# Die sinking EDM machine for toolrooms

**Who and why**
- Small mould and die shops burn cavities and sharp corners into hardened steel that they cannot mill.
- They want an affordable machine that controls the spark's depth itself, with the work flooded in dielectric oil.

**Work and motion**
- Travel: at least 400 mm across, 300 mm front to back, 180 mm vertical.
- Work: up to 800 x 500 x 150 mm and 1,000 kg, under 50 mm of oil.
- At least 400 mm from table to electrode holder with the ram up.
- Electrodes: up to 100 kg, on customers' round shanks of 6 to 20 mm.
- Electrode angle adjusts by ±2° of tilt and ±8° of rotation.
- Ram retracts at 100 mm/s or more to flush the gap.
- Position and depth read to 0.01 mm.
- If the work is moved by hand, it takes no more than 50 N, fully loaded.

**Spark and oil**
- Gap current from 1 A or less to at least 40 A.
- Oil covers the highest work within 5 minutes.

**Site**
- Supply: three-phase 380 V, fused at 16 A.
- Floor area: 3.3 x 2.4 m, doors shut, at any point of the travels.
- No unit over 2,000 kg dry, for a workshop crane.
- Customers' clamps fit 14 mm T-slots to DIN 650.
- Standards: EN ISO 28881 and EN 60204-1.

**Business**
- 120 machines a year.
- Works cost: €18,000 or less.
- We are a machine-tool builder with machining, grinding, fabrication, painting and electrical assembly. Regional suppliers offer forgings, castings, mouldings, pressings, extrusions, heat treatment, plating, circuit boards and standard components.

**Design reasoning**

## What the spark asks of the machine

The electrode never touches the work, so there is no cutting force. The loads are weight, oil and friction. The servo must hold a gap below 0.1 mm without sticking.

- **Ram:** 100 kg of electrode plus about 50 kg of ram and chuck gives 150 x 9.81 = 1.47 kN.
- **Table, worst case:** work 1,000 kg, moving iron and tank about 645 kg and oil about 240 kg make 18.5 kN.
- **Oil:** the flooded tank takes about 285 litres.

## Moving the work, not the head

| Choice | Alternative | Why it loses |
|---|---|---|
| C-frame; tank and table move in X and Y | Fixed tank, head moves | Ram overhang grows by 300 mm over the required Y travel |
| X and Y wound by hand | Two more servo axes | Adds motors, drives and controls against the €18,000 aim |
| Oil unit beside the machine | Oil unit behind it | 2.14 + 0.91 = 3.05 m deep; the limit is 2.4 m |
| Three separate units | One common frame | About 2,250 kg dry; the limit is 2,000 kg |

The base is a ribbed iron box, 610 mm wide and 1,350 mm long above a wider plinth. A 240 x 400 mm column stands at its back. The table surface is 1,115 mm above the floor. The holder stands 250 to 450 mm above it.

## Nearly two tonnes on one handwheel

X and Y each run on a 90° V, which guides, and a flat, which only carries. The ways are hardened iron; the moving faces have 1.5 mm filled PTFE liners. With half the load on the V, the contact force rises by a factor of 1.21. At an assumed friction of 0.06, Y needs 18.5 x 1.21 x 0.06 = 1.34 kN.

With a 5 mm lead, a 55 mm crank and 90% screw efficiency, the hand force is 1,340 x 5 / (2π x 55 x 0.9) = 22 N. A trapezoidal screw at 30% would need 65 N. Bare iron at 0.15 would need 54 N even with a ball screw. Both miss 50 N. At the left end of X, the V carries nearly the whole load, and the 22 N rises to about 25 N.

At the left end of X, the tank's middle lies 174 mm outside the Y-axis V. A keep strip hooked under the flat way stops the saddle lifting.

## A ram that is strong enough and fast enough

The 400 W servo gives 1.27 N m at 3,000 rpm. With a 5 mm lead and 90% efficiency:

| Belt ratio | Force | Speed | Verdict |
|---|---|---|---|
| 1:1 | 1.44 kN | 250 mm/s | No margin over the 1.47 kN weight |
| **2:1** | **2.87 kN** | **125 mm/s** | Chosen |
| 3:1 | 4.31 kN | 83 mm/s | Too slow |

Two size 25 profile rails with four carriages guide the ram. A dovetail would need hand fitting and could stick at small servo steps. The motor's brake must hold the ram without power; 1.47 kN asks 0.59 N m of it, and its rating is still to be confirmed. It acts through the belt, whose break would drop the ram, so a second brake on the screw must be worked out.

## Holding, turning and insulating the electrode

The chuck hangs on a 34 mm ball. Four screws tilt it and two opposed screws turn it. Two disc springs keep the swivel drawn up with 3.7 kN, well above the hanging weight, which is under 1.47 kN.

A G10 plate separates the live electrode plate from the ram. Its upper and lower screws sit on different circles, 50 and 70 mm in radius, so no screw bridges the insulation. The live plate stays above the oil and can carry 280 V, so an interlocked guard round the work, clear of the flame sensor's view, must cut the spark when opened. Its shape, its switch and its room for the tank's travels are still to be worked out.

## Flooding, then getting the oil back

The tank is 3 mm welded steel. Eight steel pads pass through its floor, so the table stands metal to metal on the slide; O-rings seal the pads. A box-tube sill and post stiffen the 1,012 mm door opening.

The raised weir holds oil 223 mm above the table. The 80 l/min pump needs 285 / 80 = 3.6 minutes to fill the tank. With 300 litres drawn from the 400 litre reservoir, 100 litres remain: 83 mm deep over a 905 x 1,335 mm floor, and 59 mm over the strainer.

## Current by resistor

Ten switched branches run from 90 V. With 25 V across the arc, 43, 22 and eight times 12 Ω pass 1.5, 3 and 8 x 5.4 A. Two 0.5 A branches at 280 V strike the spark. The total is 48.7 A.

A regulated current source would waste less heat, but needs more power electronics. The supply can bear the resistors' loss: the transformer's 6,000 / (√3 x 380) = 9.1 A and 2.3 A for pump and controls stay under 12 A. An inrush limiter lets the 6 kVA transformer start on a 16 A circuit.

A bleeder takes the capacitors from 90 to 60 V in 510 x 0.0188 x ln 1.5 = 3.9 s. EN 60204-1 allows 5 s, but capacitors 20% over their value, on mains 10% high, would take 510 x 0.0226 x ln (99 / 60) = 5.8 s. The bleeder must come down to about 390 Ω, for 4.4 s.

## Materials and making at 120 a year

| Pieces | Material | Process and its demand on shape |
|---|---|---|
| Base, column, head, saddle, slide, table, ram | GJL-300 iron | Sand cast, stress-relieved, machined: draft, rounded corners, core openings |
| Ways of base and saddle; table face | Same castings | Hardened and ground |
| Liners; wipers | Filled PTFE; felt | Laser cut flat |
| Tank, reservoir, skirt | S235 steel | Laser cut, bent, welded: inside bend radius equal to the thickness, seams that a torch can reach |
| Cabinet, hoods, covers | DC01 steel | Laser cut, bent, coated: no press tools to pay off |
| Steel chuck pieces, bearing caps | C45 steel | Turned, drilled and milled |
| Handwheels, filter lid | A356 aluminium | Cast, then turned at the fits |
| Manifold, motor bridge | 6061 aluminium | Milled or sawn and drilled |
| Boards | FR4 | Etched and soldered |

Ball screws, bearings, rails, scales, servo, pump, filter cartridge, valves, transformer, switchgear, readout and fans are bought. Their makers already have the volume.

## Building from the floor up

1. Set the base on its feet; add the skirt, Y screw and column.
2. Lower the saddle onto its ways; fit the keep strip, X screw and slide.
3. Fit the head with its rails, then ram, bearings and motor.
4. Add the rear terminal box, covers, bellows and chuck.
5. Place the tank, O-rings and table; hang the door.
6. Level the machine in its floor pan; connect the oil unit and the wired cabinet and make a trial burn.

Column to base, head to column and bearing housings to saddle are aligned and screwed tight. Their dowel holes are then reamed together.

## Check against the brief

| Target | Verdict |
|---|---|
| Travels 400, 300, 180 mm | Met: 450, 350, 200 mm |
| Work 800 x 500 x 150 mm, under 50 mm of oil | Met: 1,130 x 710 mm chamber, 670 mm behind the sill; 223 mm of oil over the table |
| Work 1,000 kg | To be load-tested |
| Table to holder 400 mm | Met: 450 mm |
| Electrode 100 kg; shanks 6 to 20 mm | Shanks fit, but heavy electrodes need 16 to 20 mm, drilled for a cross pin; load to be tested |
| Tilt ±2° and rotation ±8° | Tilt met: 2.8° each way; 8° of rotation to be tested |
| Retract speed 100 mm/s | Met by calculation: 125 mm/s |
| Reading to 0.01 mm | Met: 0.005 mm scales |
| Hand force up to 50 N | Estimated 22 to 25 N; to be tested |
| Current 1 to 40 A | Met by calculation: 0.5 to 48.7 A |
| Flooding in 5 minutes | Estimated 3.6 minutes; to be tested |
| Supply fused at 16 A | Met by calculation: under 12 A |
| Floor area 3.3 x 2.4 m | Met without floor pan and guard: 3.02 x 2.14 m over full travel; those two must fit in the 0.28 and 0.26 m left |
| Unit mass up to 2,000 kg | Met by estimate: machine 1,750 kg dry |
| T-slots | Met: 14 mm, DIN 650 |
| Standards | Missed: flame detection is fitted, but automatic extinguishing and the guard round the work are not. The flame sensor must also release an extinguisher over the tank; its agent, charge, nozzles and release are still to be worked out. The rest is to be assessed |
| Works cost €18,000 | Not costed; hand-wound axes, resistors and tool-free sheet work serve it, but a priced parts list must show it before release |

Trade-offs I accept, and hazards I don't:

- The holder stops 250 mm above the table. Low work needs risers and short electrodes need long shanks.
- Friction alone holds a plain shank. For 100 kg with a factor of two, the M8 clamp screw must press with 1,960 / (2.4 x 0.15) = 5.4 kN, which takes about 9 N m. A slack screw could drop the electrode on a hand, so a heavy one also hangs on an 8 mm cross pin through holder and shank. The pin comes in the box, with a spring cotter that secures it. That shank is 16 to 20 mm thick and drilled 9 mm, 19 mm from its end. Even as a point load in mid-span, the same 1,960 N stresses the pin to 1,960 x 29 / 4 / 50.3 = 283 N/mm², under the 340 of C45. For light electrodes the pin stays out.
- At far left, about 165 mm of the X ways lies open. Felts wipe it, but no cover protects it; one that follows the slide must be added.
- At far right, the terminal box under the tank stops 163 mm from the cabinet, which leaves room for an arm (120 mm in EN ISO 13854). With the cabinet 150 mm nearer, only 13 mm would be left, a pinch point, so its castors have brakes, which must stay on.
- The oil unit must be lifted over the floor pan's rim to reach the left levelling feet.
- The drip tray catches drips, not the contents of a leaking tank. Oil on the floor invites falls and fire, so a rimmed floor pan must hold all 400 litres, as the pump goes on feeding a leak. This need is missed so far: the pan's outline, the height of its rim, the cables' way over it and a safe footing at the handwheels are still to be worked out.
- The cabinet's castors take 200 kg each. Castors for 120 kg would do on a flat floor, but not if two carry all 350 kg over a sill, 175 kg each. The other 25 kg are margin, as the 350 kg is an estimate.
- If only two opposite ones of the four lifting eyes carry, the rear one, 265 mm from the middle against 540 mm in front, takes 1,750 x 540 / 805 = 1,170 kg. Under a hook above the head, legs lean less than 30° and pull at most 1,170 / 0.866 = 1,350 kg. That would overload M12 eyes for 750 kg by 80%, so the eyes are M16, for 1,500 kg each.
- The ignition board's gate supply has little margin at the highest pulse rate and needs testing.

The model that follows has no floor pan, interlocked guard or extinguisher. All three hold up release, and must be in place for the trial burn.

design.py (build123d, millimetres) builds the pieces and their assembly, and ends with product, the parts list, where each made piece names the folder of its shop programs. Its other words: bodies: what moves as one, the first standing still; joins: how the copies of a body hold; joints: a tree, each at 0 in the pose drawn; stops: copies that meet at the end of a range; couples: gears, screws, belts and cables; springs: their two ends; cables: drawn only; order: each copy with the way it comes from, and how far; show: about six seconds of the product at work; slings: cloth or cord fast to two bodies; carries: the load of its use; yearly: how many are made in a year; spec: the ratings, loads, sizes and flows of such a product; turn: leaves its place by turning; drives: what moves each axis; tools: tool points with their payload; unit: two parts of one bought reducer or screw; harnesses: wires and cables with their ends, holds and runs, cut to length; fills: oil, gas, sand, potting or vacuum in a vessel, not drawn; tolerances: datums, sizes and fits that matter, by piece. Part 1 of 10:

FILE: design.py
"""Die sinking EDM machine, ZNC type, size 540: oil unit, C-frame machine and generator cabinet."""

import math
from dataclasses import dataclass
from itertools import cycle

from build123d import *

# Castings and covers of the machine share one datum: the floor under the ram's axis.
# Tank, cabinet and reservoir each have a datum of their own. Round pieces stand on their own z axis.

ADD, CUT = Mode.ADD, Mode.SUBTRACT
SIDES = (-1, 1)
TURNS = {"+Z": (0, 0, 0), "-Z": (180, 0, 0), "+X": (0, 90, 0), "-X": (0, -90, 0), "+Y": (-90, 0, 0), "-Y": (90, 0, 0)}
CLEAR = {3: 3.4, 4: 4.5, 5: 5.5, 6: 6.6, 8: 9, 10: 11, 12: 13.5, 16: 17.5, 20: 22}  # ISO 273, medium
HEAD = {3: 5.5, 4: 7, 5: 8.5, 6: 10, 8: 13, 10: 16, 12: 18, 16: 24, 20: 30}  # ISO 4762
SINK = {3: 6.5, 4: 8, 5: 10, 6: 11, 8: 15, 10: 18, 12: 20, 16: 26}  # DIN 974 counterbores
PITCH = {3: 0.5, 4: 0.7, 5: 0.8, 6: 1, 8: 1.25, 10: 1.5, 12: 1.75, 16: 2, 20: 2.5}
G14, G38, G34, G1, G2 = 13.16, 16.66, 26.44, 33.25, 59.61  # ISO 228 pipe threads
PIPE_D, PIPE_HOLE, SUCTION_D = 26.9, 27, 33.7  # EN 10255 pipe DN20, its hole, and DN25
PITCH |= {G14: 1.337, G38: 1.337, G34: 1.814, G1: 2.309, G2: 2.309}
DRAFT, STOCK, COVE = 1, 4, 6  # castings: degrees of draft, metal left on machined faces, radius of inside corners
PRESS = 0.02  # a pressed pin's hole is reamed so much under its size
CENTRE_D = 2  # centre holes of slender turned pieces
CLINCH_HOLE, SMALL_CLINCH_HOLE = 6.4, 5.4  # self-clinching nuts M5 and M4
RING_T = 2  # room for a cable lug under its screw or nut


def at(x=0, y=0, z=0, way="+Z", spin=0):
    """A place whose own z axis points the given way."""
    return Location((x, y, z), TURNS[way]) * Rot(0, 0, spin)


def polar(radius, angle):
    return radius * math.cos(math.radians(angle)), radius * math.sin(math.radians(angle))


def circle_of(radius, count, z=0, way="+Z", start=0):
    return [at(*polar(radius, start + 360 * k / count), z, way) for k in range(count)]


def grid(xs, ys, zs, way="+Z", spin=0):
    return [at(x, y, z, way, spin) for x in xs for y in ys for z in zs]


def within(frames, places):
    return [frame * place for frame in frames for place in places]


def both(half, middle=0):
    return middle - half, middle + half


def row(sizes):
    """Places for things that stand side by side about x = 0; each size begins with its width."""
    widths = [size[0] for size in sizes]
    return [at(sum(widths[:k]) + (width - sum(widths)) / 2) for k, width in enumerate(widths)]


def numbered(stem, count):
    return [f"{stem}{k + 1}" for k in range(count)]


def spot(place):
    return [round(v, 3) for v in place.position]


def way(place, sign=1):
    return [round(sign * v, 6) for v in place.z_axis.direction]


# ---- Axes
X_TRAVEL, Y_TRAVEL, Z_TRAVEL = 450, 350, 200
X_AT, Y_AT, Z_AT = 115, 140, 5  # the table's middle off the ram's axis; the ram under its top
X_RANGE, Y_RANGE, Z_RANGE = both(X_TRAVEL / 2, -X_AT), both(Y_TRAVEL / 2, -Y_AT), (Z_AT - Z_TRAVEL, Z_AT)

# ---- Base and skirt
BASE_HALF, BASE_FRONT, BASE_BACK, BASE_SOLE, BASE_TOP = 305, -440, 910, 100, 748
BASE_WALL, BASE_RIB, BASE_DECK, BASE_CEILING = 14, 12, 18, 662
PLINTH_HALF, PLINTH_Y, BASE_WINDOW_Z = 344, (-468, 938), 330  # the tray is bedded on the plinth
BASE_RIBS = (-110, 180, 470)
NOTCH_HALF, SHELF_Z, TROUGH_Z, TROUGH_END, COLUMN_SEAT = 162, 715, 680, 490, 712
FOOT_X, FOOT_YS, FOOT_TOP, PAD_D, PAD_SEAT, PAD_SOCKET_D, FOOT_BOLT_L = 390, (-280, 260, 800), 140, 110, 40, 21, 140
FEET = grid(both(FOOT_X), FOOT_YS, [0])
SKIRT_T, SKIRT_HALF, SKIRT_FRONT, SKIRT_BACK, SKIRT_TOP = 3, 540, -475, 945, 540
SKIRT_KNEE, SKIRT_TUCK, SKIRT_RIM, TRAY_Z = 280, 75, 22, 522
TRAY_SCREWS = grid(both(BASE_HALF + 17), (-350, 235, 820), [TRAY_Z + SKIRT_T])
TRAY_DRAIN = at(-440, 900, TRAY_Z)
TRAY_TOP, TRAY_GAP, KERB_H = TRAY_Z + SKIRT_T, 3, 20  # a kerb round the base stands higher than the skirt's rim
KERB_HALF, KERB_Y = BASE_HALF + TRAY_GAP, (BASE_FRONT - TRAY_GAP, BASE_BACK + TRAY_GAP)
SEALANT_DEEP, TRAY_RING_T = 10, 1  # sealant between kerb and casting, and copper rings under the screws in the tray's floor
EYE_Y, EYE_Z, BEAM_SCREW_Y = -448, 503, -440
FRONT_EYES = [at(-SKIRT_HALF, EYE_Y, EYE_Z, "-X"), at(SKIRT_HALF, EYE_Y, EYE_Z, "+X")]
REAR_EYES = grid(both(265), [800], [COLUMN_SEAT], spin=90)  # in the casting, beside the column
BEAM_W, BEAM_H, BEAM_FRONT, BEAM_PLAY = 40, 60, PLINTH_Y[0], 4  # under the tray; it leads the front eyes into the casting
BEAM_SEAT, BEAM_SCREWS = TRAY_Z - BEAM_H, grid(both(BASE_HALF + 17), [BEAM_SCREW_Y], [TRAY_Z + SKIRT_T])
ARCH_W, ARCH_H, HAND_HOLE = 220, 140, 130  # in the skirt: for a spanner at each foot, and a hand at the drain cap
PLATE_L, PLATE_H, PLATE_T = 325, 55, 3  # name plates

# ---- Ways: one 90 degree V and one flat for each axis, lined on the moving member
VEE_DEEP, LINER_T, VEE_LINER_W, VEE_LINER_MID, FLAT_LINER_W, WAY_HALF = 28, 1.5, 28, 24, 70, 38
VEE_HALF = VEE_DEEP + 2  # what covers a V
Y_WAY_X, Y_WAY_Z, Y_WAY_SPAN = 235, 785, (-402, 450)
CHANNEL_HALF, WIPER_T, WIPER_PLATE_T, WIPER_H, WIPER_LIP = 51, 4, 1.5, 20, 0.2
KEEP_W, KEEP_H, KEEP_Y, KEEP_LEDGE, KEEP_PLAY = 25, 15, (-80, 380), 770, 0.02  # a strip hooks under the flat way, set with a feeler
KEEP_X, KEEP_Z, KEEP_GRIP = Y_WAY_X + CHANNEL_HALF, KEEP_LEDGE - KEEP_PLAY - KEEP_H / 2, 14
KEEP_SCREWS = grid([KEEP_X + KEEP_GRIP], (-55, 80, 190, 320), [KEEP_Z], "+X")
WIPER_SCREWS = grid(both(20), [12], [WIPER_T + WIPER_PLATE_T])
X_VEE_Y, X_FLAT_Y, X_WAY_Z = -97, 297, 885
SADDLE_FRONT, SADDLE_BACK, SADDLE_WALL = -270, 390, 25
SADDLE_HEM, SADDLE_EAVE, SADDLE_TOP, SADDLE_CEILING, WING_HALF = 752, 845, 872, 800, 445
SADDLE_FLAT = 300  # flats milled in its sides
SLIDE_X, SLIDE_Y, SLIDE_CEILING, SLIDE_TOP = (-500, 620), (-165, 365), 936, 960
FORK_X, FORK_Y = 500, (X_VEE_Y + VEE_HALF, X_FLAT_Y - WAY_HALF + 1)
SLIDE_BANDS = (SLIDE_Y[0], X_VEE_Y + WAY_HALF), (X_FLAT_Y - WAY_HALF, SLIDE_Y[1])
COVER_T, COVER_X, COVER_FRONT_L, COVER_REAR_L, COVER_NOSE, COVER_DROP = 1.5, (162, 305), 175, 330, 60, 15
COVER_SCREWS = [(COVER_X[0] - 14, z) for z in (775, 820)]
STOP_L, STOP_W, STOP_H, STOP_LUG = 25, 50, 25, 40
STOP_SCREWS = grid([0], both(14), [STOP_H - 9])
Y_STOPS = grid([117], (SADDLE_FRONT + SADDLE_WALL + Y_RANGE[1] + STOP_L / 2, SADDLE_BACK - SADDLE_WALL + Y_RANGE[0] - STOP_L / 2), [SHELF_Z], spin=90)
X_STOP_Y, X_LUG_TIP = 170, SADDLE_TOP + 6
X_STOPS = grid(both((X_TRAVEL + STOP_LUG + STOP_L) / 2), [X_STOP_Y], [SADDLE_TOP])
VEE_WIPERS, FLAT_WIPERS = [
    [at(x, SADDLE_FRONT, Y_WAY_Z, "-Y"), at(x, SADDLE_BACK, Y_WAY_Z, "+Y", 180), at(SLIDE_X[0], y, X_WAY_Z, "-X", -90), at(SLIDE_X[1], y, X_WAY_Z, "+X", 90)]
    for x, y in ((-Y_WAY_X, X_VEE_Y), (Y_WAY_X, X_FLAT_Y))
]
SADDLE_EYES, SLIDE_EYES = grid(both(360), [130], [SADDLE_TOP]), grid(both(300, X_AT), (-120, 330), [SLIDE_TOP])  # M12, for lifting

# ---- Feed screws 25 x 5; z runs from the housing's seat out to the handwheel
SCREW_D, LEAD, JOURNAL_D, DRIVE_D = 25, 5, 20, 17
X_THREAD, Y_THREAD, Z_THREAD = 600, 480, 410
BEARING_OD, BEARING_W, BALL_D, BALLS = 47, 14, 8.4, 10  # 7204, 40 degrees
CAP_D, CAP_T, SHOULDER_D, SLEEVE_D, SLEEVE_L = 80, 10, 39, 28, 24
SLEEVE_AT = CAP_T + 2 * BEARING_W
CAP_NIP, SCREW_COLLAR_L, TAB_T, TAB_W, TAB_ROOT = 0.5, 8, 1, 4, 8.5  # the cap bears on the outer rings alone; tab washer MB4, DIN 5406
LOCKNUT_AT, JOURNAL_END, WHEEL_END, PULLEY_END = SLEEVE_AT + SLEEVE_L + TAB_T, 74, 150, 102
HOUSING_D, HOUSING_RIM, HOUSING_L = 130, 150, 55
DIAL_D, DIAL_L, DIAL_BAND, DIAL_TICKS, HUB_D, HUB_PLAY = 146, 39, 22, 100, 40, 0.025  # 0.05 a tick
WHEEL_D, WHEEL_BACK, WHEEL_DISH, WHEEL_FACE, HANDLE_R, HANDLE_L = 140, 96, 130, 170, 55, 90
TICK_BALL, TICK_DEEP, TICK_L, LONG_TICK_L, DIAL_SET = 1.5, 0.12, 7, 11, at(0, 0, 30, "-Y")
TICKS = [at(spin=360 * (k + 0.5) / DIAL_TICKS) * at(DIAL_D / 2) for k in range(DIAL_TICKS)]
LONG_TICKS, SHORT_TICKS = TICKS[::5], [tick for k, tick in enumerate(TICKS) if k % 5]
KEY_W, KEY_L, KEY_RISE, WHEEL_KEY_AT, PULLEY_KEY_AT = 5, 20, 2.3, 120, 88  # DIN 6885 A 5 x 5
LOCK_Z, LOCK_PAD_L, LOCK_TURN, LOCK_BORE = 46.5, 10, 90, 8.5
LOCK_WAY = at(0, 0, LOCK_Z, "+X")
NUT_D, NUT_L, NUT_FLANGE_D, NUT_FLANGE_T, NUT_FLATS = 40, 51, 62, 10, 48  # ball nut 25
NUT_SCREWS = [at(*polar(25.5, a), NUT_FLANGE_T) for a in (0, 45, 135, 180, 225, 315)]
NUT_PORT = at(spin=-22.5) * at(NUT_FLANGE_D / 2 - 0.5, 0, NUT_FLANGE_T / 2, "+X")  # M6 oil hole, DIN 69051
BRACKET_L, BRACKET_FOOT, XY_NUT_RISE, Z_NUT_RISE = 45, 18, 80, 45
SEAT_HALF, SEAT_TOP, SEAT_BEVEL, BRACKET_HALF = 36, 30, 8, 52
CAP_SCREWS = circle_of(31, 4, 5.5, "-Z")
HOUSING_SCREWS, HOUSING_DOWELS = circle_of(52, 4, 30, start=20), circle_of(52, 2, -12, start=85)
HOUSING_DOWEL_HOLE = 6 - PRESS / 2  # a light press, which grey iron bears
INDEX_MARKS = [at(spin=a) * at(HOUSING_RIM / 2, 0, HOUSING_L, "-Z") for a in (58, 230)]  # one faces up on the Y axis, the other forward on the X axis
X_SCREW_Y = 20
Y_FEED = at(0, SADDLE_FRONT, TROUGH_Z + XY_NUT_RISE, "-Y")
X_FEED = at(WING_HALF + 5, X_SCREW_Y, SLIDE_CEILING - XY_NUT_RISE, "+X")
Y_NUT, X_NUT = Y_FEED * at(z=-95), X_FEED * at(z=-195, spin=-90)
X_TROUGH = (-148, X_FEED.position.X - SADDLE_WALL + 2, *both(57, X_SCREW_Y))  # in the saddle, for the X nut
SPIRAL, SPIRAL_BORE, SPIRAL_DS, SPIRAL_COILS, SPIRAL_BAND = X_NUT * at(z=NUT_FLANGE_T), 30, (40, 58), 19, 40  # covers the X screw from its nut to the saddle's wall, 50 to 500 long
SPIRAL_L = X_FEED.position.X - SADDLE_WALL - SPIRAL.position.X
HOUSINGS = [Y_FEED * at(spin=32), X_FEED * at(spin=40)]  # the lock lever lies along x
WHEELS = [Y_FEED * at(spin=20), X_FEED * at(spin=50)]  # the handle lies along x
LOCKS = [housing * at(SLEEVE_D / 2, 0, LOCK_Z, "+X", spin) for housing, spin in zip(HOUSINGS, (90, 0))]

# ---- Table
TABLE_L, TABLE_W, TABLE_H, TABLE_SLAB = 700, 400, 150, 55
PEDESTAL_L, PEDESTAL_W = 660, 360
SLOT_YS, SLOT_THROAT, SLOT_ROOM, SLOT_ROOM_H, SLOT_DEEP = (-100, 0, 100), 14, 24, 9.5, 25  # T-slot 14, DIN 650
TABLE_SCREWS, TABLE_SEAL_T = grid((-300, 0, 300), both(150), [TABLE_H - 23]), 1.5
TABLE_PAD_D, TABLE_PAD_T, PAD_GROOVE, PAD_GROOVE_DEEP = 40, 5, (10, 12.7), 1.5  # steel seats in the tank floor, each with an O-ring 20 x 2
TABLE_DOWELS = grid(both(300), [0], [-20])
TABLE_PADS = [at(place.position.X, place.position.Y) for place in TABLE_SCREWS + TABLE_DOWELS]
TABLE_LUG = at(TABLE_L / 2, 160, TABLE_H - 30, "+X")  # M8, for the gap cable

# ---- Scales: slim sealed type
SCALE_H, SCALE_T, SCALE_EXTRA, READER_Y = 28, 18, 138, -23
X_MEASURE, Y_MEASURE, Z_MEASURE = 470, 370, 220
READER_SCREWS = grid(both(20), [READER_Y], [SCALE_T + 7])

# ---- Column and rear box
COLUMN_HALF, COLUMN_FRONT, COLUMN_FACE, COLUMN_ARM, COLUMN_TOP = 120, 510, 225, 1812, 2235
COLUMN_WALL, COLUMN_FOOT_HALF, COLUMN_FOOT_T = 16, 230, 35
COLUMN_SCREWS = grid(both(195), (530, 700, 870), [COLUMN_SEAT + COLUMN_FOOT_T])
COLUMN_DOWELS, COLUMN_DOWEL_HOLE = [at(-195, 615, COLUMN_SEAT - 20), at(195, 785, COLUMN_SEAT - 20)], 12 - PRESS
HATCH_Z, HATCH_W, HATCH_H = 1875, 230, 500
COLUMN_WINDOWS, CABLE_WAY, CABLE_WAY_D = ((960, 90), (1290, 90), (HATCH_Z, 200)), at(0, COLUMN_FACE, 2110, "+Y"), 50
HATCH = at(0, BASE_BACK, HATCH_Z, "+Y")
HATCH_SCREWS = grid(both(100), both(235), [2])
OILER = at(COLUMN_HALF, 720, 1100, "+X", 90)
OILER_SCREWS = grid(both(45), [50], [5])
FLAME = at(COLUMN_HALF, 545, 1425, "+X", 90)
FLAME_SCREWS = grid([42], both(25), [4])
BOX_T, BOX_X, BOX_DEEP, BOX_Z = 2, (-414, 266), 380, (548, 1558)
BOX_MID = (sum(BOX_X) / 2, BASE_BACK + BOX_DEEP / 2)
BOX_SCREWS = grid(both(88), [BASE_BACK + BOX_T], (800, 1130, 1460), "+Y")
BOX_BACK_SCREWS = grid((BOX_X[0] + 14, BOX_X[1] - 14), [BASE_BACK + BOX_DEEP + BOX_T], (610, 1053, 1496), "+Y")
COWL_W, COWL_D, COWL_H = 380, 300, 40

# ---- Head
HEAD_FLOOR, HEAD_FLOOR_T, HEAD_FRONT, HEAD_TOP, HEAD_T, HEAD_CORNER, COLLAR_H = 1820, 10, -85, 2600, 2, 20, 46
HEAD_SOLE, HEAD_HALF = HEAD_FLOOR + HEAD_FLOOR_T, COLUMN_HALF - HEAD_T
CHEEK_X, CHEEK_FRONT, HEAD_BACK_T, HEAD_SHELF, HEAD_SHELF_TOP = 106, -50, 25, 2320, 2360
RAM_HALF, RAM_FRONT, RAM_BACK, RAM_SOLE, RAM_WING, RAM_WING_T = 50, -45, 55, 1750, 104, 20
BUFFER_H = 10
RAM_TOP, RAM_WING_Z = HEAD_SHELF - BUFFER_H - Z_RANGE[1], HEAD_SOLE + BUFFER_H - Z_RANGE[0]
RAIL_X, RAIL_L, RAIL_MID, RAIL_STACK, BLOCK_ZS = 78, 480, 2075, 40, (2085, 2260)  # rail 25, square block 25
RAIL_BED = RAM_BACK + RAIL_STACK
RAILS = grid(both(RAIL_X), [RAIL_BED], [RAIL_MID], "-Y", 90)
BLOCKS = grid(both(RAIL_X), [RAIL_BED], BLOCK_ZS, "-Y", 90)
RAIL_SCREWS = grid(range(-210, 211, 60), [0], [13])
BLOCK_SCREWS = grid(both(17.5), both(17.5), [RAIL_STACK + 13])
HEAD_SCREWS = grid(both(30), [COLUMN_FACE - HEAD_BACK_T], (1870, 2030, 2190), "-Y")
HEAD_DOWELS, HEAD_DOWEL_HOLE = grid([0], [COLUMN_FACE + 15], (1870, 2190), "-Y"), 10 - PRESS
HEAD_EYES, RAM_EYE = grid(both(80), [140], [HEAD_SHELF_TOP]), at(0, RAM_BACK - RAM_WING_T / 2, RAM_TOP)  # M12 and M10, for lifting
SHELF_WAY, SHELF_WAY_D, RAM_CORE_D = at(0, 166, HEAD_SHELF_TOP), 44, 36
FLOOR_SCREWS = grid(both(85), (115, 205), [HEAD_FLOOR + 6.5], "-Z")
BUFFERS = [*grid(both(RAIL_X), [RAM_BACK - 13], [HEAD_SOLE]), *grid(both(RAIL_X), [RAM_BACK - 13], [HEAD_SHELF], "-Z")]
HOOD_SCREW_Y = 213
HOOD_SCREWS = [at(s * COLUMN_HALF, HOOD_SCREW_Y, z, way) for s, way in ((-1, "-X"), (1, "+X")) for z in (2004, 2172, 2225)]
COLLAR_SCREWS = [at(s * (COLUMN_HALF + HEAD_T), HOOD_SCREW_Y, 1852, way) for s, way in ((-1, "-X"), (1, "+X"))]
HEAD_BACK_SCREWS = grid(both(70), [COLUMN_FACE + HEAD_T], (2270, 2340), "+Y")  # the back stays on, and the cover draws off forward for greasing
INDICATOR = at(0, HEAD_FRONT, 1906, "-Y")
INDICATOR_R, INDICATOR_FACE, SPINDLE_D, SPINDLE_L, DIAL_STEM_L, FEED_A_TURN = 28, 13, 3, 16, 34, 50
TYRE_BORE, TYRE_CORD, TRACK_DEEP, TRACK_X = 12.4, 2, 5, FEED_A_TURN / (2 * math.pi)  # a rubber tyre on the dial's wheel is squeezed against the side of a track in the ram
INDICATOR_HAND, DIAL_WHEEL = at(z=INDICATOR_FACE, spin=60), at(z=HEAD_FRONT - RAM_FRONT - TRACK_DEEP / 2)
INDICATOR_SCREWS = grid(both(20), [0], [-HEAD_T], "-Z")
DOG_Y, DOG_Z, DOG_REACH, LIMIT_T, LIMIT_LEAD = -15, 2170, 42, 12, 13  # each switch answers 2 before its buffer
DOG, DOG_SCREWS = at(-RAM_HALF, DOG_Y, DOG_Z, "-X"), grid(both(8), [17], [HEAD_T])
LIMITS = grid([-CHEEK_X], [DOG_Y - 12], (DOG_Z + Z_RANGE[0] - LIMIT_LEAD, DOG_Z + Z_RANGE[1] + LIMIT_LEAD), "+X")
LIMIT_SCREWS = grid(both(14), [0], [LIMIT_T - 4])
Z_SCREW_Y = RAM_BACK + Z_NUT_RISE
Z_FEED = at(0, Z_SCREW_Y, HEAD_SHELF_TOP - SLEEVE_AT)
Z_CAP = Z_FEED * at(z=SLEEVE_AT + CAP_T, way="-Z")
Z_NUT = at(0, Z_SCREW_Y, 2150, "-Z", 180)
BELT_PITCH, BELT_W, BELT_CENTRES, MOTOR_TEETH, SCREW_TEETH, PULLEY_W = 5, 15, 111.4, 20, 40, 20  # HTD 375-5M
PULLEY_Z, MOTOR_Y = HEAD_SHELF_TOP - SLEEVE_AT + JOURNAL_END, Z_SCREW_Y - BELT_CENTRES
BRIDGE_H, BRIDGE_T, BRIDGE_INSIDE, BRIDGE_OUTSIDE, BRIDGE_TOE, BRIDGE_FOOT, BRIDGE_R = 70, 8, 38, 48, 72, 12, 5
BRIDGE = at(0, MOTOR_Y, HEAD_SHELF_TOP)
BRIDGE_SCREWS = grid(both(62), both(19), [BRIDGE_FOOT])
MOTOR_FLANGE, MOTOR_FLANGE_T, MOTOR_BOLTS, MOTOR_PILOT, MOTOR_L, MOTOR_SHAFT_D, MOTOR_SHAFT_L = 60, 7.5, 70, 50, 136, 14, 30
MOTOR = BRIDGE * at(z=BRIDGE_H, way="-Z", spin=180)
MOTOR_SCREWS = circle_of(MOTOR_BOLTS / 2, 4, -MOTOR_FLANGE_T, "-Z", 45)  # servo 60
SCALES = [at(BASE_HALF, 110, 690, "+X", 90), at(X_AT, SLIDE_Y[1], 930, "+Y", 180), at(CHEEK_X, 2, 2100, "-X")]
READERS = [SCALES[0] * at(Y_AT), SCALES[1] * at(X_AT), SCALES[2] * at(Z_TRAVEL / 2 - Z_AT)]
SCALE_SCREWS = [within([scale], grid(both((measure + SCALE_EXTRA) / 2 - 11.5), [3], [SCALE_T])) for scale, measure in zip(SCALES, (Y_MEASURE, X_MEASURE, Z_MEASURE))]
ARM_SCREWS = [grid(both(15), [85], [SCALE_T + 7]), grid(both(38), [-50], [12], "+Y"), grid(both(15), [-55], [63], "-Y")]
Y_ARM = [(-32, SCALE_T), (-14, SCALE_T), (-14, SCALE_T + 2), (72, SCALE_T + 2), (72, SADDLE_FLAT - BASE_HALF), (98, SADDLE_FLAT - BASE_HALF), (98, SCALE_T + 7), (-32, SCALE_T + 7)]
X_ARM = [(-58, 4), (-50, 4), (-50, SCALE_T), (-16, SCALE_T), (-16, SCALE_T + 7), (-58, SCALE_T + 7)]
Z_ARM = [(-55, 72), (-47, 72), (-47, SCALE_T + 7), (-16, SCALE_T + 7), (-16, SCALE_T), (-55, SCALE_T)]

# ---- Lubrication: the oiler feeds the Y nut, and by a lead and the saddle's distributor the four ways and the X nut; the ram is greased.
# Ports are M6 for tube 4; an elbow's mouth lies along the x axis of its port
OIL_D, OIL_BORE, OIL_BEND_R, OIL_RISE, OIL_SEAT, OIL_MOUTH, OIL_WAY_D, OIL_GROOVE_W = 4, 2.4, 8, 14, 7, 15, 5, 4
ELBOW_MOUTH = at(OIL_MOUTH, 0, OIL_RISE, "+X")
OILER_PORTS = [at(-36, 30, z, "-X", -90) for z in (OIL_RISE, 50)]
OIL_JUNCTION = at(-SADDLE_FLAT, 350, 755, "-X")
JUNCTION_SCREWS, JUNCTION_INLET, JUNCTION_OUTLET = grid((8, 24), [0], [20]), at(-20, 9, 14, "+Y"), at(33, -9, 14, "-Y")
DISTRIBUTOR = at(-165, 84, SADDLE_TOP)
DISTRIBUTOR_SCREWS = grid([0], both(40), [20])
DISTRIBUTOR_MOUTHS = [*grid([-26], (-24, -8, 8, 24), [OIL_RISE], "-X"), *grid([26], (8, 24), [OIL_RISE], "+X")]
TO_Y_VEE, TO_X_VEE, OIL_INLET, TO_X_FLAT, TO_X_NUT, TO_Y_FLAT = [(DISTRIBUTOR * mouth).position for mouth in DISTRIBUTOR_MOUTHS]
X_GROOVE_SPAN = SLIDE_X[0] + X_RANGE[1] + 50, SLIDE_X[1] + X_RANGE[0] - 50
X_OIL_X, X_GALLERY_Z, LINER_GROOVE_L, OIL_LEAD_HOLE = -325, 846, 240, at(-345, OIL_INLET.Y, SADDLE_TOP)
WAY_PORTS = [at(-Y_WAY_X, 10, SADDLE_TOP, spin=90), at(Y_WAY_X, TO_Y_FLAT.Y, SADDLE_TOP, spin=180), at(X_OIL_X, X_VEE_Y + 52, SADDLE_TOP, spin=90), at(X_OIL_X, X_FLAT_Y - 52, SADDLE_TOP, spin=-90)]
FLANK_HOLES = [at(-Y_WAY_X, WAY_PORTS[0].position.Y, Y_WAY_Z - VEE_DEEP, spin=a) * Rot(45, 0, 0) * at(0, VEE_LINER_MID, LINER_T, "-Z") for a in (90, 270)]
X_GROOVES = [*grid([X_OIL_X], both(17, X_VEE_Y), [X_WAY_Z - 14]), *grid([X_OIL_X], both(15, X_FLAT_Y), [X_WAY_Z - 1.5])]
X_GALLERIES = [at(X_OIL_X, X_VEE_Y - WAY_HALF, X_GALLERY_Z, "-Y"), at(X_OIL_X, X_FLAT_Y + WAY_HALF, X_GALLERY_Z, "+Y")]
NUT_PORTS = [Y_NUT * NUT_PORT, X_NUT * NUT_PORT, Z_NUT * NUT_PORT * at(spin=180)]
RAM_PORT, BLOCK_PORT = at(-43, RAM_BACK, 2065, "+Y", -90), at(35, 0, RAIL_STACK)
GREASE_NIPPLES = [*within(BLOCKS, [BLOCK_PORT * at(z=RAM_WING_T)]), RAM_PORT * at(z=RAM_FRONT - RAM_BACK, way="-Z")]
GREASE_NIPPLE_D = 6  # thread, major diameter
GREASE_NIPPLE_DEEP = 5.5  # length of the thread
GREASE_NIPPLE_AF = 7  # hexagon, across flats
GREASE_NIPPLE_BODY = 3  # height of the hexagon
GREASE_NIPPLE_ANGLE = 0  # the head's lean from the thread's axis
GREASE_NIPPLE_Z = 3  # height at which the head's axis leaves the thread's
GREASE_NIPPLE_OUT = 0  # along the head's axis to its foot
GREASE_NIPPLE_HEAD = 6.5  # diameter of the head's bead, which the coupler grips


def elbow_seat(port):
    return (port * at(OIL_SEAT, 0, OIL_RISE)).position


def squared(start, *moves):
    """The corners of a pipe that runs square to the axes; each move sets one coordinate anew."""
    corners = [tuple(start)]
    for axis, value in moves:
        corners.append(tuple(value if name == axis else old for name, old in zip("XYZ", corners[-1])))
    return corners


OILER_SEAT, Y_NUT_SEAT, Z_NUT_SEAT, RAM_SEAT = [elbow_seat(port) for port in (OILER * OILER_PORTS[0], NUT_PORTS[0], NUT_PORTS[2], RAM_PORT)]
Y_VEE_PIPE, X_VEE_PIPE, X_FLAT_PIPE = [squared(start, ("X", elbow_seat(WAY_PORTS[k]).X), ("Y", elbow_seat(WAY_PORTS[k]).Y)) for start, k in ((TO_Y_VEE, 0), (TO_X_VEE, 2), (TO_X_FLAT, 3))]
Y_FLAT_PIPE = squared(TO_Y_FLAT, ("X", elbow_seat(WAY_PORTS[1]).X))
Y_NUT_PIPE = squared(OILER_SEAT, ("Z", 790), ("Y", 474), ("X", Y_NUT_SEAT.X), ("Z", TROUGH_Z + OIL_RISE), ("Y", -100), ("Z", Y_NUT_SEAT.Z), ("Y", Y_NUT_SEAT.Y))
Z_NUT_PIPE = [*squared(RAM_SEAT, ("Z", RAM_SEAT.Z + 20)), *squared(Z_NUT_SEAT, ("Z", Z_NUT_SEAT.Z - 20))[::-1]]
BASE_CLIPS, SADDLE_CLIPS = grid([Y_NUT_SEAT.X], (0, 380), [TROUGH_Z], spin=90), [at(50, TO_Y_FLAT.Y, SADDLE_TOP), at(95, 132, SADDLE_TOP, spin=180)]
BRACKET_CLIP = at(X_NUT.position.X - BRACKET_L / 2, X_SCREW_Y + SEAT_HALF, SLIDE_CEILING - 12, "+Y")
COLUMN_CLIPS = [at(COLUMN_HALF, OILER_SEAT.Y, 900, "+X"), at(COLUMN_HALF, 560, 900, "+X", 140), at(-COLUMN_HALF, 560, 900, "-X", -140)]
OIL_CLIPS, OIL_CLIP_SCREW = [*BASE_CLIPS, *COLUMN_CLIPS, *SADDLE_CLIPS, BRACKET_CLIP], at(0, 10, 4)

# ---- Electrode chuck; z runs up from its nose
CHUCK = at(z=1560)
PLATEN_L, PLATEN_W, PLATEN_T = 186, 166, 22
BELLOWS_L, BELLOWS_W, BELLOWS_FOLDS, BELLOWS_DEPTH = 172, 150, 10, 16
VEE_BLOCK_D, VEE_BLOCK_H, JAW_DEEP, NECK_D, PILOT_D, DISC_D = 76, 32, 26, 54, 20, 175
DISC_Z, INSULATOR_Z, TILT_Z, TILT_TOP, SWIVEL_Z, FLANGE_Z, FLANGE_TOP = 48, 58, 72, 86, 90, 112, 168
TILT_D, SWIVEL_D, FLANGE_D, BALL_R, BALL_Z, STUD_D, STUD_JOURNAL, STUD_SEAT = 160, 162, 144, 17, 72, 20, 16, 142
PIP_R, TILT_TIP_R, TILT_LEAN, SWIVEL_PIN_R, SWIVEL_SCREW_Z = 7, 58, 40, 45, 126
PIP_FLOOR = BALL_Z - PIP_R - 0.1
DISC_SPRING_D, DISC_SPRING_BORE, DISC_SPRING_T, DISC_SPRING_FREE, DISC_SPRING_H = 31.5, 16.3, 1.75, 2.45, 1.95  # DIN 2093 A; fitted, it gives 3.7 kN
SPRING_SEAT, SPRING_ROOM_D = STUD_SEAT - 2 * DISC_SPRING_H, 33  # two springs draw the swivel ring against the flange
INSULATOR_TOP, CREEPAGE_D = TILT_Z - 1.5, 26  # a disc covers the live screws; the live plate stands back from the earthed ones
TILT_SCREWS = [at(spin=a) * at(TILT_TIP_R, 0, TILT_TOP + 4) * Rot(0, TILT_LEAN, 0) for a in (0, 90, 180, 270)]
SWIVEL_SCREWS = [at(-5, -SWIVEL_PIN_R, SWIVEL_SCREW_Z, "-X"), at(5, -SWIVEL_PIN_R, SWIVEL_SCREW_Z, "+X")]
TILT, TILT_BACK, SWIVEL, SWIVEL_BACK = 2.8, 1440, 12.8, 3060  # each way; and how far the screws are turned back for it
TILT_TURN = 10  # the loosened plate also turns on its ball, as far as the gap cable lets it
CLAMP_SCREW = at(12, 0, 18, "+X")
CROSS_HOLE = at(0, 0, 7, "+X")  # for the loose pin that also holds the drilled shank of a heavy electrode
HOLDER_SCREWS = circle_of(19, 4, DISC_Z + 4, start=45)
PLATEN_SCREWS = grid(both(36), (RAM_FRONT + 14, RAM_BACK - 14), [FLANGE_TOP + 11], "-Z")
FLANGE_SCREWS = grid(both(52), both(22), [FLANGE_TOP - 20], "-Z")
INSULATOR_UP_SCREWS = circle_of(50, 4, INSULATOR_Z + 8, "-Z", 45)
INSULATOR_DOWN_SCREWS = circle_of(70, 4, TILT_Z - 8)
LUG_TURN = 68
ELECTRODE_LUG = at(spin=LUG_TURN) * at(68, 0, DISC_Z, "-Z")  # M8, for the gap cable
SWIVEL_PIN, SWIVEL_ROOM_TOP, KEY_WAY_D, SWIVEL_SEAT_D = at(0, -SWIVEL_PIN_R, FLANGE_Z - 15), FLANGE_Z + 22, 14, 22
TILT_SCREW, SWIVEL_SCREW, JAW_SCREW = (38, 22, 24), (44, 20, 14), (48, 16, 16)  # shank, head's diameter and length
SOCKET_AF, SOCKET_DEEP, KNURL_DEEP, RUN_OUT = 6, 5, 0.4, 2

# ---- Work tank; its datum is the front left corner of its underside
TANK = at(-750, -255, SLIDE_TOP)
TANK_T, CHAMBER_L, CHAMBER_W, TANK_H, PARTITION_X, TANK_RIM = 3, 1130, 710, 410, 226, 25
TANK_L, TANK_W = PARTITION_X + CHAMBER_L + 2 * TANK_T, CHAMBER_W + 2 * TANK_T
TABLE = at(X_AT, Y_AT, SLIDE_TOP + TABLE_PAD_T)
FRAME_D, FRAME_W, FRAME_WALL, FRAME_LAND = 40, 80, 3, 5  # a sill and a hinge post of box tube, welded in behind the opening, carry the door
FRAME_Y, SILL_TOP, HINGE_POST_X, HINGE_POST_TOP = TANK_T + FRAME_D / 2, TANK_T + FRAME_W, TANK_L - TANK_T - FRAME_W, TANK_H - 3 * TANK_T
OPENING_X, SILL_Z = (262, HINGE_POST_X - FRAME_LAND), SILL_TOP + FRAME_LAND
SILL, SILL_VENT, VENT_D = at(TANK_L - TANK_T - CHAMBER_L / 2, FRAME_Y, TANK_T), at((CHAMBER_L - FRAME_W) / 2, 0, FRAME_W), 4  # both tubes breathe through the right wall
DOOR_T, DOOR_X, DOOR_Z, DOOR_FACE, DOOR_BACK, DOOR_RAIL, DOOR_OPEN = 2.5, (226, 1353), (38, 382), -31, -6, 25, 110
DOOR_L, DOOR_H = DOOR_X[1] - DOOR_X[0], DOOR_Z[1] - DOOR_Z[0]
DOOR = at(sum(DOOR_X) / 2, DOOR_FACE, sum(DOOR_Z) / 2, "+Y")
STIFFENER_TUBE, RAIL_TUBE = (40, 20, 2), (DOOR_RAIL, DOOR_RAIL, 1.5)
SEAL_W, SEAL_T = 16, 9  # sponge, squeezed by a third with 0.06 N/mm2
HINGE_X, HINGE_Y, HINGE_H, LUG_T, LUG_LEG, LUG_NOSE, PIN_D = 1357, -41, 26, 10, 13, 20, 8
STRAP_FORK, LINK_FORK, FORK_PLAY, PIN_HOLE, CAM_HOLE = -13, -18, 0.1, PIN_D + 0.1, PIN_D + 0.05
STRAP_PLAY = 0.3  # each side of the hinge lug, whose plate is left as rolled
SPRING_PIN_D = 3  # nominal diameter: that of the drilled hole
SPRING_PIN_L = 20  # length
SPRING_PIN_WALL = 0.6  # wall thickness
SPRING_PIN_CHAMFER = 0.6  # length of the tapered ends
SPRING_PIN_SLOT = 0.36  # slot width, fitted
HINGES = grid([HINGE_X], [HINGE_Y], (98, 352))
CLAMPS = grid([214], [-13], (98, 325))
LINK_L, LINK_H, LINK_SWING, CAM_D, CAM_H, CAM_THROW, CAM_PAST = 41, 45, 66, 24, 20, 3, 8
LEVER_L, LEVER_RISE, LEVER_SHUT, LEVER_SWING = 87, 54, 12.6, 227
LEVER_PATH, ROD_BEND_R = [(0, 0, -LINK_H / 2), (0, 0, LEVER_RISE), (LEVER_L, 0, LEVER_RISE), (LEVER_L, 0, LEVER_RISE - 32)], 12
CAMS = within(CLAMPS, [at(0, -LINK_L, spin=LEVER_SHUT)])
GUTTER_L, GUTTER_W, GUTTER_H, GUTTER_T, GUTTER_X, SPOUT_X = 1375, 40, 18, 2, 692, 381
SPOUT_L, FERRULE_L, GUTTER_HOSE_L = 20, 22, 230
SPOUT = at(SPOUT_X, -GUTTER_W / 2, 4 - SPOUT_L)
JUNCTION_BOX, JUNCTION_L, JUNCTION_W, JUNCTION_H = at(1356, 44, way="-Z"), 90, 76, 66
JUNCTION_POSTS, JUNCTION_STANDOFF_L = [at(-18, 0, COVER_T), *grid(both(32), [25], [COVER_T])], 50  # of its terminals and its lid
JUNCTION_GLAND, DOOR_SENSOR, DOOR_SENSOR_L = at(30, -JUNCTION_W / 2, 22, "-Y"), at(236, 0, 392, "+Y"), 26
GAUGE = at(59, 0, 335, "-Y")
GAUGE_R, GAUGE_FACE, GAUGE_ZERO, GAUGE_SWEEP = 31, 6, 225, 270
GAUGE_SCREWS = circle_of(41, 3, 3, start=90)
GAUGE_WALL_Y, DRAIN_WALL_Y, WEIR_WALL_Y = 80, 170, 558
OVERFLOW_Y, OVERFLOW_Z = (DRAIN_WALL_Y + 26, WEIR_WALL_Y - 26), 380  # fixed overflow: it passes 80 l/min with the oil 7 under the top of the door seal
GATE_W, GATE_H, GATE_T, GATE_LIFT, ROD_D, PORT_W = 80, 215, 4, 160, 10, 60
GATE_OFF, DRAIN_GATE_X, WEIR_GATE_X, KNOB_Z, GATE_LOCK_Z = GATE_T + ROD_D / 2, 110, 170, 435, 419
GUIDE_W, GUIDE_T, GUIDE_LAP, GUIDE_EDGE, GUIDE_LIP = 16, 10, 6, GATE_W / 2 + 0.3, ROD_D / 2 - 0.3
BUSH_D, BUSH_BORE, BUSH_SEAT, BUSH_H = 24, ROD_D + 0.2, TANK_H - TANK_T, 18
GATES = [at(DRAIN_GATE_X, DRAIN_WALL_Y - GATE_OFF, TANK_T), at(WEIR_GATE_X, WEIR_WALL_Y + GATE_OFF, TANK_T, spin=180)]
GATE_LOCK = at(ROD_D / 2, 0, GATE_LOCK_Z - TANK_T, "+X")
LID_SCREW_XS = both(85, (PARTITION_X + TANK_T) / 2)
LID_SCREWS = grid(LID_SCREW_XS, (DRAIN_WALL_Y + 14, WEIR_WALL_Y - 14), [TANK_H])
OUTLET, OUTLET_DROP, ELBOW_R, ELBOW_SOCKET = at(143, 520), 49, 36, 16
DRAIN_PIPE_D, DRAIN_BORE = 60.3, 52.3  # pipe DN50
DRAIN_TAIL = OUTLET * at(-2 * ELBOW_R - ELBOW_SOCKET, 0, -OUTLET_DROP - 2 * ELBOW_R - ELBOW_SOCKET, "-Z")
DRAIN_BEND_R, DRAIN_BEND, DRAIN_RIBS = 470, 38, 26
SUMP_PLUG, SUMP_L, SUMP_BORE, SUMP_THREAD, SUMP_COLLAR_D = at(205, 345), 66, 10, 12, 28
INLET_X, INLET_Y, INLET_DROP, MANIFOLD_Z = 120, 660, 50, 345
INLET_PATH, PIPE_BEND_R, PIPE_WALL = [(INLET_X, INLET_Y, -INLET_DROP), (INLET_X, INLET_Y, MANIFOLD_Z), (PARTITION_X + TANK_T + 10, INLET_Y, MANIFOLD_Z)], 60, 3.2
MANIFOLD = at(PARTITION_X + TANK_T, INLET_Y, MANIFOLD_Z, "+X", 90)
MANIFOLD_T, GALLERY_D, VALVE_XS, VALVE_L, VALVE_WAY_D = 40, 11.8, (-105, -210), 46, 11
VALVE_NECK_D, LONG_NECK, SHORT_NECK = 16, TANK_H + 17 - MANIFOLD_Z, G34 / 2 + 10  # the tank's valves have their levers above its rim, clear of the oil
RING_GROOVE, RING_GROOVE_DEEP = (15, 18.4), 2  # O-ring 30 x 2.5
MANIFOLD_SCREWS = grid((28, -240), both(13), [MANIFOLD_T - 6])
GALLERY_END, GAUGE_ELBOW, GAUGE_LINE_HOLE = at(-260, 0, 18, "-X"), GAUGE * at(z=-46), at(PARTITION_X, 54, 385, "+X")
GAUGE_LINE_D, GROMMET_HOLE, GROMMET_BARB = 6, 10, 0.6
VALVES = grid(VALVE_XS, [0], [MANIFOLD_T])
FILL_VALVE, FILL_VALVE_L, FILL_ELBOW_R, FILL_END, DIFFUSER_L = at(z=MANIFOLD_T), 64, 22, 62, 42  # in line with the inlet; its pipe ends at the floor
FILL_PIPE, FILL_PIPE_L = at(PARTITION_X + TANK_T + MANIFOLD_T + FILL_VALVE_L + FILL_ELBOW_R, INLET_Y, FILL_END), MANIFOLD_Z - FILL_ELBOW_R - FILL_END
STAND_L, STAND_W, STAND_H, FLUSH_HOSE_D, FLUSH_BORE, FLUSH_BEND_R = 60, 50, 80, 15, 8, 60  # two nozzles on magnetic bases are set beside the work
STANDS, STAND_PORT = [at(220, 150, TABLE_H, spin=180), at(-220, -150, TABLE_H)], at(0, -STAND_W / 2, STAND_H - 14, "-Y")
POST = at(555, TANK_W - 15, TANK_H)
SENSOR_ARM = at(0, 0, 60) * Rot(0, -81, 0)
ARM_PATH, ARM_D, ARM_HOLE, POST_T = [(0, 0, -16), (0, 0, 208), (22, 0, 208)], 8, 8.3, 20
ARM_LOCK, FLOAT_X, FLOAT_Y, FLOAT_CLAMP_Z, FLOAT_CLAMP_D = SENSOR_ARM * at(0, ARM_D / 2, 0, "+Y"), -83, -42, 86, 42
STEM_D, STEM_GUIDE, STEM_COLLAR, FLOAT_D = 8, 32, 5, 30  # the stem slides in its clamp as far as the weir's gate does
FLOAT_STEM, FLOAT_DROP = at(FLOAT_X, FLOAT_Y, FLOAT_CLAMP_Z), TANK_H + FLOAT_CLAMP_Z - (TANK_T + GATE_H - 5)  # it switches 5 under the crest
FLOAT_LOCK = FLOAT_STEM * at(0, -STEM_D / 2, 0, "-Y")

# ---- Oil unit; its datum is the floor under its front left corner
RESERVOIR = at(-1460, -80)
RES_T, RES_W, RES_L, RES_SOLE, RES_TOP, RES_RIM = 2.5, 910, 1340, 60, 520, 25
SKID_TUBE, RES_DRAIN = (RES_SOLE, RES_SOLE, 3), at(RES_W, RES_L - 60, RES_SOLE + 24, "-X")
LEVEL_GAUGE, LEVEL_BOLTS, LEVEL_BOLT_D = at(RES_W, RES_L - 160, 260, "+X"), grid(both(305 / 2), [0], [0]), 12  # from under the lowest working level to above 400 litres
SCREEN_T, SCREEN_W, SCREEN_L, SCREEN_Z, BAFFLE_YS, LEDGE_W = 1.5, 800, 540, 455, (180, 460), 72
SCREEN, SCREEN_H, GRIP_W, GRIP_Z, GRIP_Y = at(482, 300, SCREEN_Z), 22, 22, 27, (108, 228)
DECK_T, DECK_X, DECK_Y = 3, (8, 902), (575, 1332)
DECK_TOP = RES_TOP + DECK_T
DECK_SCREWS = grid((17, 893), (600, 940, 1280), [DECK_TOP])
PUMP_X, PUMP_Y, PUMP_Z, PUMP_FOOT, PUMP_NOSE, PUMP_OUTLET, PUMP_NECK = 310, 700, 635, 97, 186, 160, 36
PUMP = at(PUMP_X, PUMP_Y, PUMP_Z)
PUMP_GLAND = at(-25, 64, 96, "+Y")
PUMP_SCREW_XS = (-70, 40)
PUMP_SCREWS = grid(PUMP_SCREW_XS, both(72), [10 - PUMP_FOOT])
SUCTION_R, SUCTION_SOCKET, SUCTION_END = 24, 14, 155

STRAINER_D, STRAINER_H, STRAINER_SOLE, STRAINER_SLOTS, STRAINER_SLOT_W = 220, 20, RES_SOLE + 6, 80, 6
SUCTION_X, SUCTION_L = PUMP_X + PUMP_NOSE + SUCTION_R, PUMP_Z - SUCTION_R - SUCTION_END
FILTER_X, FILTER_Y, FILTER_D, FILTER_SOLE, FILTER_TOP, FILTER_LID_D = 664, 980, 180, 190, 575, 200
FILTER = at(FILTER_X, FILTER_Y, FILTER_SOLE)
FILTER_H, FILTER_FLOOR, ELEMENT_Z, ELEMENT_H = FILTER_TOP - FILTER_SOLE, 10, 20, 350
LID_TOP, FILTER_GASKET_T, LID_SEAL_T, LID_HOLE = FILTER_H + 27, 4, 1.5, 17
LID_SEAT, LID_SEAT_R, LID_HEM, LID_CROWN = FILTER_H + 0.8 * FILTER_GASKET_T, 72, FILTER_H - 46, FILTER_H + 13
POST_D, POST_TOP, POST_STUD, POST_THREAD, POST_BORE_TOP = 31.75, ELEMENT_Z + ELEMENT_H - 5, 26, 36, 150
POST_PORTS, POST_PORT_D = grid([0], [0], (60, 95, 130), "+Y"), 12
LID_NUT_D, LID_NUT_H, LID_NUT_WAIST, LID_NUT_THREAD = 42, 42, (5, 24), 30
FEED_X, FEED_Z, FEED_TOP, RISER_X, RISER_Y, RISER_TOP = 356, 440, 625, 233, 830, 680
FEED_PATH = [(FEED_X, FILTER_Y, FEED_TOP), (FEED_X, FILTER_Y, FEED_Z), (FILTER_X - FILTER_D / 2 + 6, FILTER_Y, FEED_Z)]
RISER_PATH = [(RISER_X, RISER_Y, RISER_TOP), (RISER_X, RISER_Y, 90), (FILTER_X, FILTER_Y, 90), (FILTER_X, FILTER_Y, FILTER_SOLE + FILTER_FLOOR)]
FILTER_WALL, FILTER_PORT = 3, at(-FILTER_D / 2, 0, FEED_Z - FILTER_SOLE, "-X")
TEE_L, COCK_L, COCK_AJAR, PIPE_GRIP, PIPE_BORE = 56, 80, 15, 14, 20
COCK_AT, INLET_END = at(RISER_X, RISER_Y, RISER_TOP - PIPE_GRIP, spin=180), at(INLET_X, INLET_Y, -INLET_DROP - PIPE_GRIP, "-Z")
HOSE_D, HOSE_BORE, HOSE_END_L, HOSE_GRIP = 36, 19, 135, 55
HOSE_ENDS = [PUMP * at(PUMP_OUTLET, 0, PUMP_NECK), at(FEED_X, FILTER_Y, FEED_TOP - PIPE_GRIP + TEE_L), at(RISER_X, RISER_Y, RISER_TOP - PIPE_GRIP + COCK_L)]
HOSE_CLIP_X, HOSE_CLIP_Y, HOSE_LIE_Z, TAPE_Z = 830, 1030, DECK_TOP + 1.5 + HOSE_D / 2, (900, 975)
CLIP_SCREW = at(HOSE_CLIP_X - 30, HOSE_CLIP_Y, DECK_TOP + 3)

# ---- Generator cabinet; its datum is the floor under the middle of the door's face
CABINET = at(1224, -320)  # leaves room for an arm beside the tank's terminal box at far right
CAB_T, CAB_HALF, CAB_FRONT, CAB_BACK, CAB_SOLE, CAB_TOP, CAB_LIP, CAB_DOOR_D, CAB_OPEN = 2, 300, 22, 698, 55, 1875, 25, 20, 220
CAB_MID_Y, CAB_MID_Z, CAB_H = (CAB_FRONT + CAB_BACK) / 2, (CAB_SOLE + CAB_TOP) / 2, CAB_TOP - CAB_SOLE
CAB_INSIDE = (2 * (CAB_HALF - CAB_T), CAB_BACK - CAB_FRONT - 2 * CAB_T)
CAB_FLOOR, CAB_ROOF, CAB_DOOR = at(0, CAB_MID_Y, CAB_SOLE), at(0, CAB_MID_Y, CAB_TOP, "-Z"), at(0, 0, CAB_MID_Z, "+Y")
BAR_YS, BAR_T, CASTOR_X, TRANSFORMER_X = (55, 270, 450, 665), 15, 245, 170
CASTORS = grid(both(CASTOR_X), (BAR_YS[0], BAR_YS[3]), [CAB_SOLE], spin=150)
CASTOR_R, CASTOR_TRAIL = 25, 14
CASTOR_AXLE = at(CASTOR_TRAIL, 0, CASTOR_R - CAB_SOLE, "+Y")
TRANSFORMER = at(0, CAB_MID_Y, CAB_SOLE + CAB_T + BAR_T)
TRANSFORMER_SCREWS = grid(both(TRANSFORMER_X), both(90), [6])
CAB_BACK_SCREWS = grid(both(CAB_HALF - 14), [CAB_BACK + CAB_T], (130, 685, 1245, 1800), "+Y")
CAB_HINGES = grid([CAB_HALF + 7], [CAB_DOOR_D + 1], (300, CAB_MID_Z, 1630))
CAB_LOCK, TONGUE_Z, TONGUE_T = at(-194, 0, 910, "-Y"), -CAB_FRONT - CAB_T, 4
CAB_LOCK_SCREWS = grid([0], (30, 110), [-CAB_T], "-Z")
PANEL_X, PANEL_Z, PANEL_W, PANEL_H, PANEL_DEEP = 14, 1468, 472, 487, 25
PANEL = at(PANEL_X, PANEL_DEEP, PANEL_Z, "-Y")
METERS = grid([-158], (176, 67), [0])
METER_STUDS = grid(both(32), [-22], [-CAB_T], "-Z")
READOUT, READOUT_W, READOUT_H = at(48, 119), 307, 194
READOUT_SCREWS = grid(both(135), both(80), [-CAB_T], "-Z")
TOGGLES = grid((-172, -136, -100), [-36], [0])  # jog, pump, polarity
POTS = grid((-164, -111), [-118], [0])  # gap voltage; time between jumps, with its off switch
KEY_BANKS, KEYS, KEY_PITCH = grid([88], (-48, -73, -98), [0]), 12, 16
KEY_PLACES = grid([KEY_PITCH * (k - (KEYS - 1) / 2) for k in range(KEYS)], [0], [0])
KEY_SCREWS = grid(both(104), [0], [0])
BUTTONS = grid((-160, -74, 72, 155), [-187], [0])  # 22 hole: emergency stop, power on, spark off, spark on
TOP_HALF, TOP_Y, TOP_H, FAN_X, FAN_Z, FAN_SIZE = 225, (103, 582), 225, 104, 138, 135
TOP_MID = sum(TOP_Y) / 2
TOP_SLOTS, TOP_SLOT_PITCH, TOP_SLOT_W, TOP_SLOT_H = 30, 14.5, 6, 130
TOP_SCREWS = grid(both(TOP_HALF - 14), (150, 535), [CAB_TOP - CAB_T], "-Z")
FANS = grid(both(FAN_X), [TOP_Y[0]], [CAB_TOP + FAN_Z], "-Y")
FAN_SCREWS = grid(both(60), both(60), [4])
RESISTOR_L, RESISTOR_XS, RESISTOR_ZS = 300, (-150, -75, 0, 75, 150), (75, 155)
IGNITION_XS, IGNITION_Z = both(37.5), 26  # the two ignition resistors lie lowest, in the air that comes through the roof
RACK_Y = TOP_MID + 20
RACKS = [at(0, RACK_Y - RESISTOR_L / 2, CAB_TOP), at(0, RACK_Y + RESISTOR_L / 2, CAB_TOP, spin=180)]
RACK_SCREWS = grid(both(112), [-16], [CAB_T])
RESISTOR_SCREWS = grid(RESISTOR_XS, [-CAB_T], RESISTOR_ZS, "-Y") + grid(IGNITION_XS, [-CAB_T], [IGNITION_Z], "-Y")
PORT_BOX_L, PORT_BOX_H, PORT_BOX_D, PANE_T = 450, 338, 77, 3
PORT_BOX = at(-CAB_HALF, 297, 459, "-X", -90)
PANE_SCREWS = grid(both(PORT_BOX_L / 2 - 16), both(PORT_BOX_H / 2 - 14), [PORT_BOX_D])
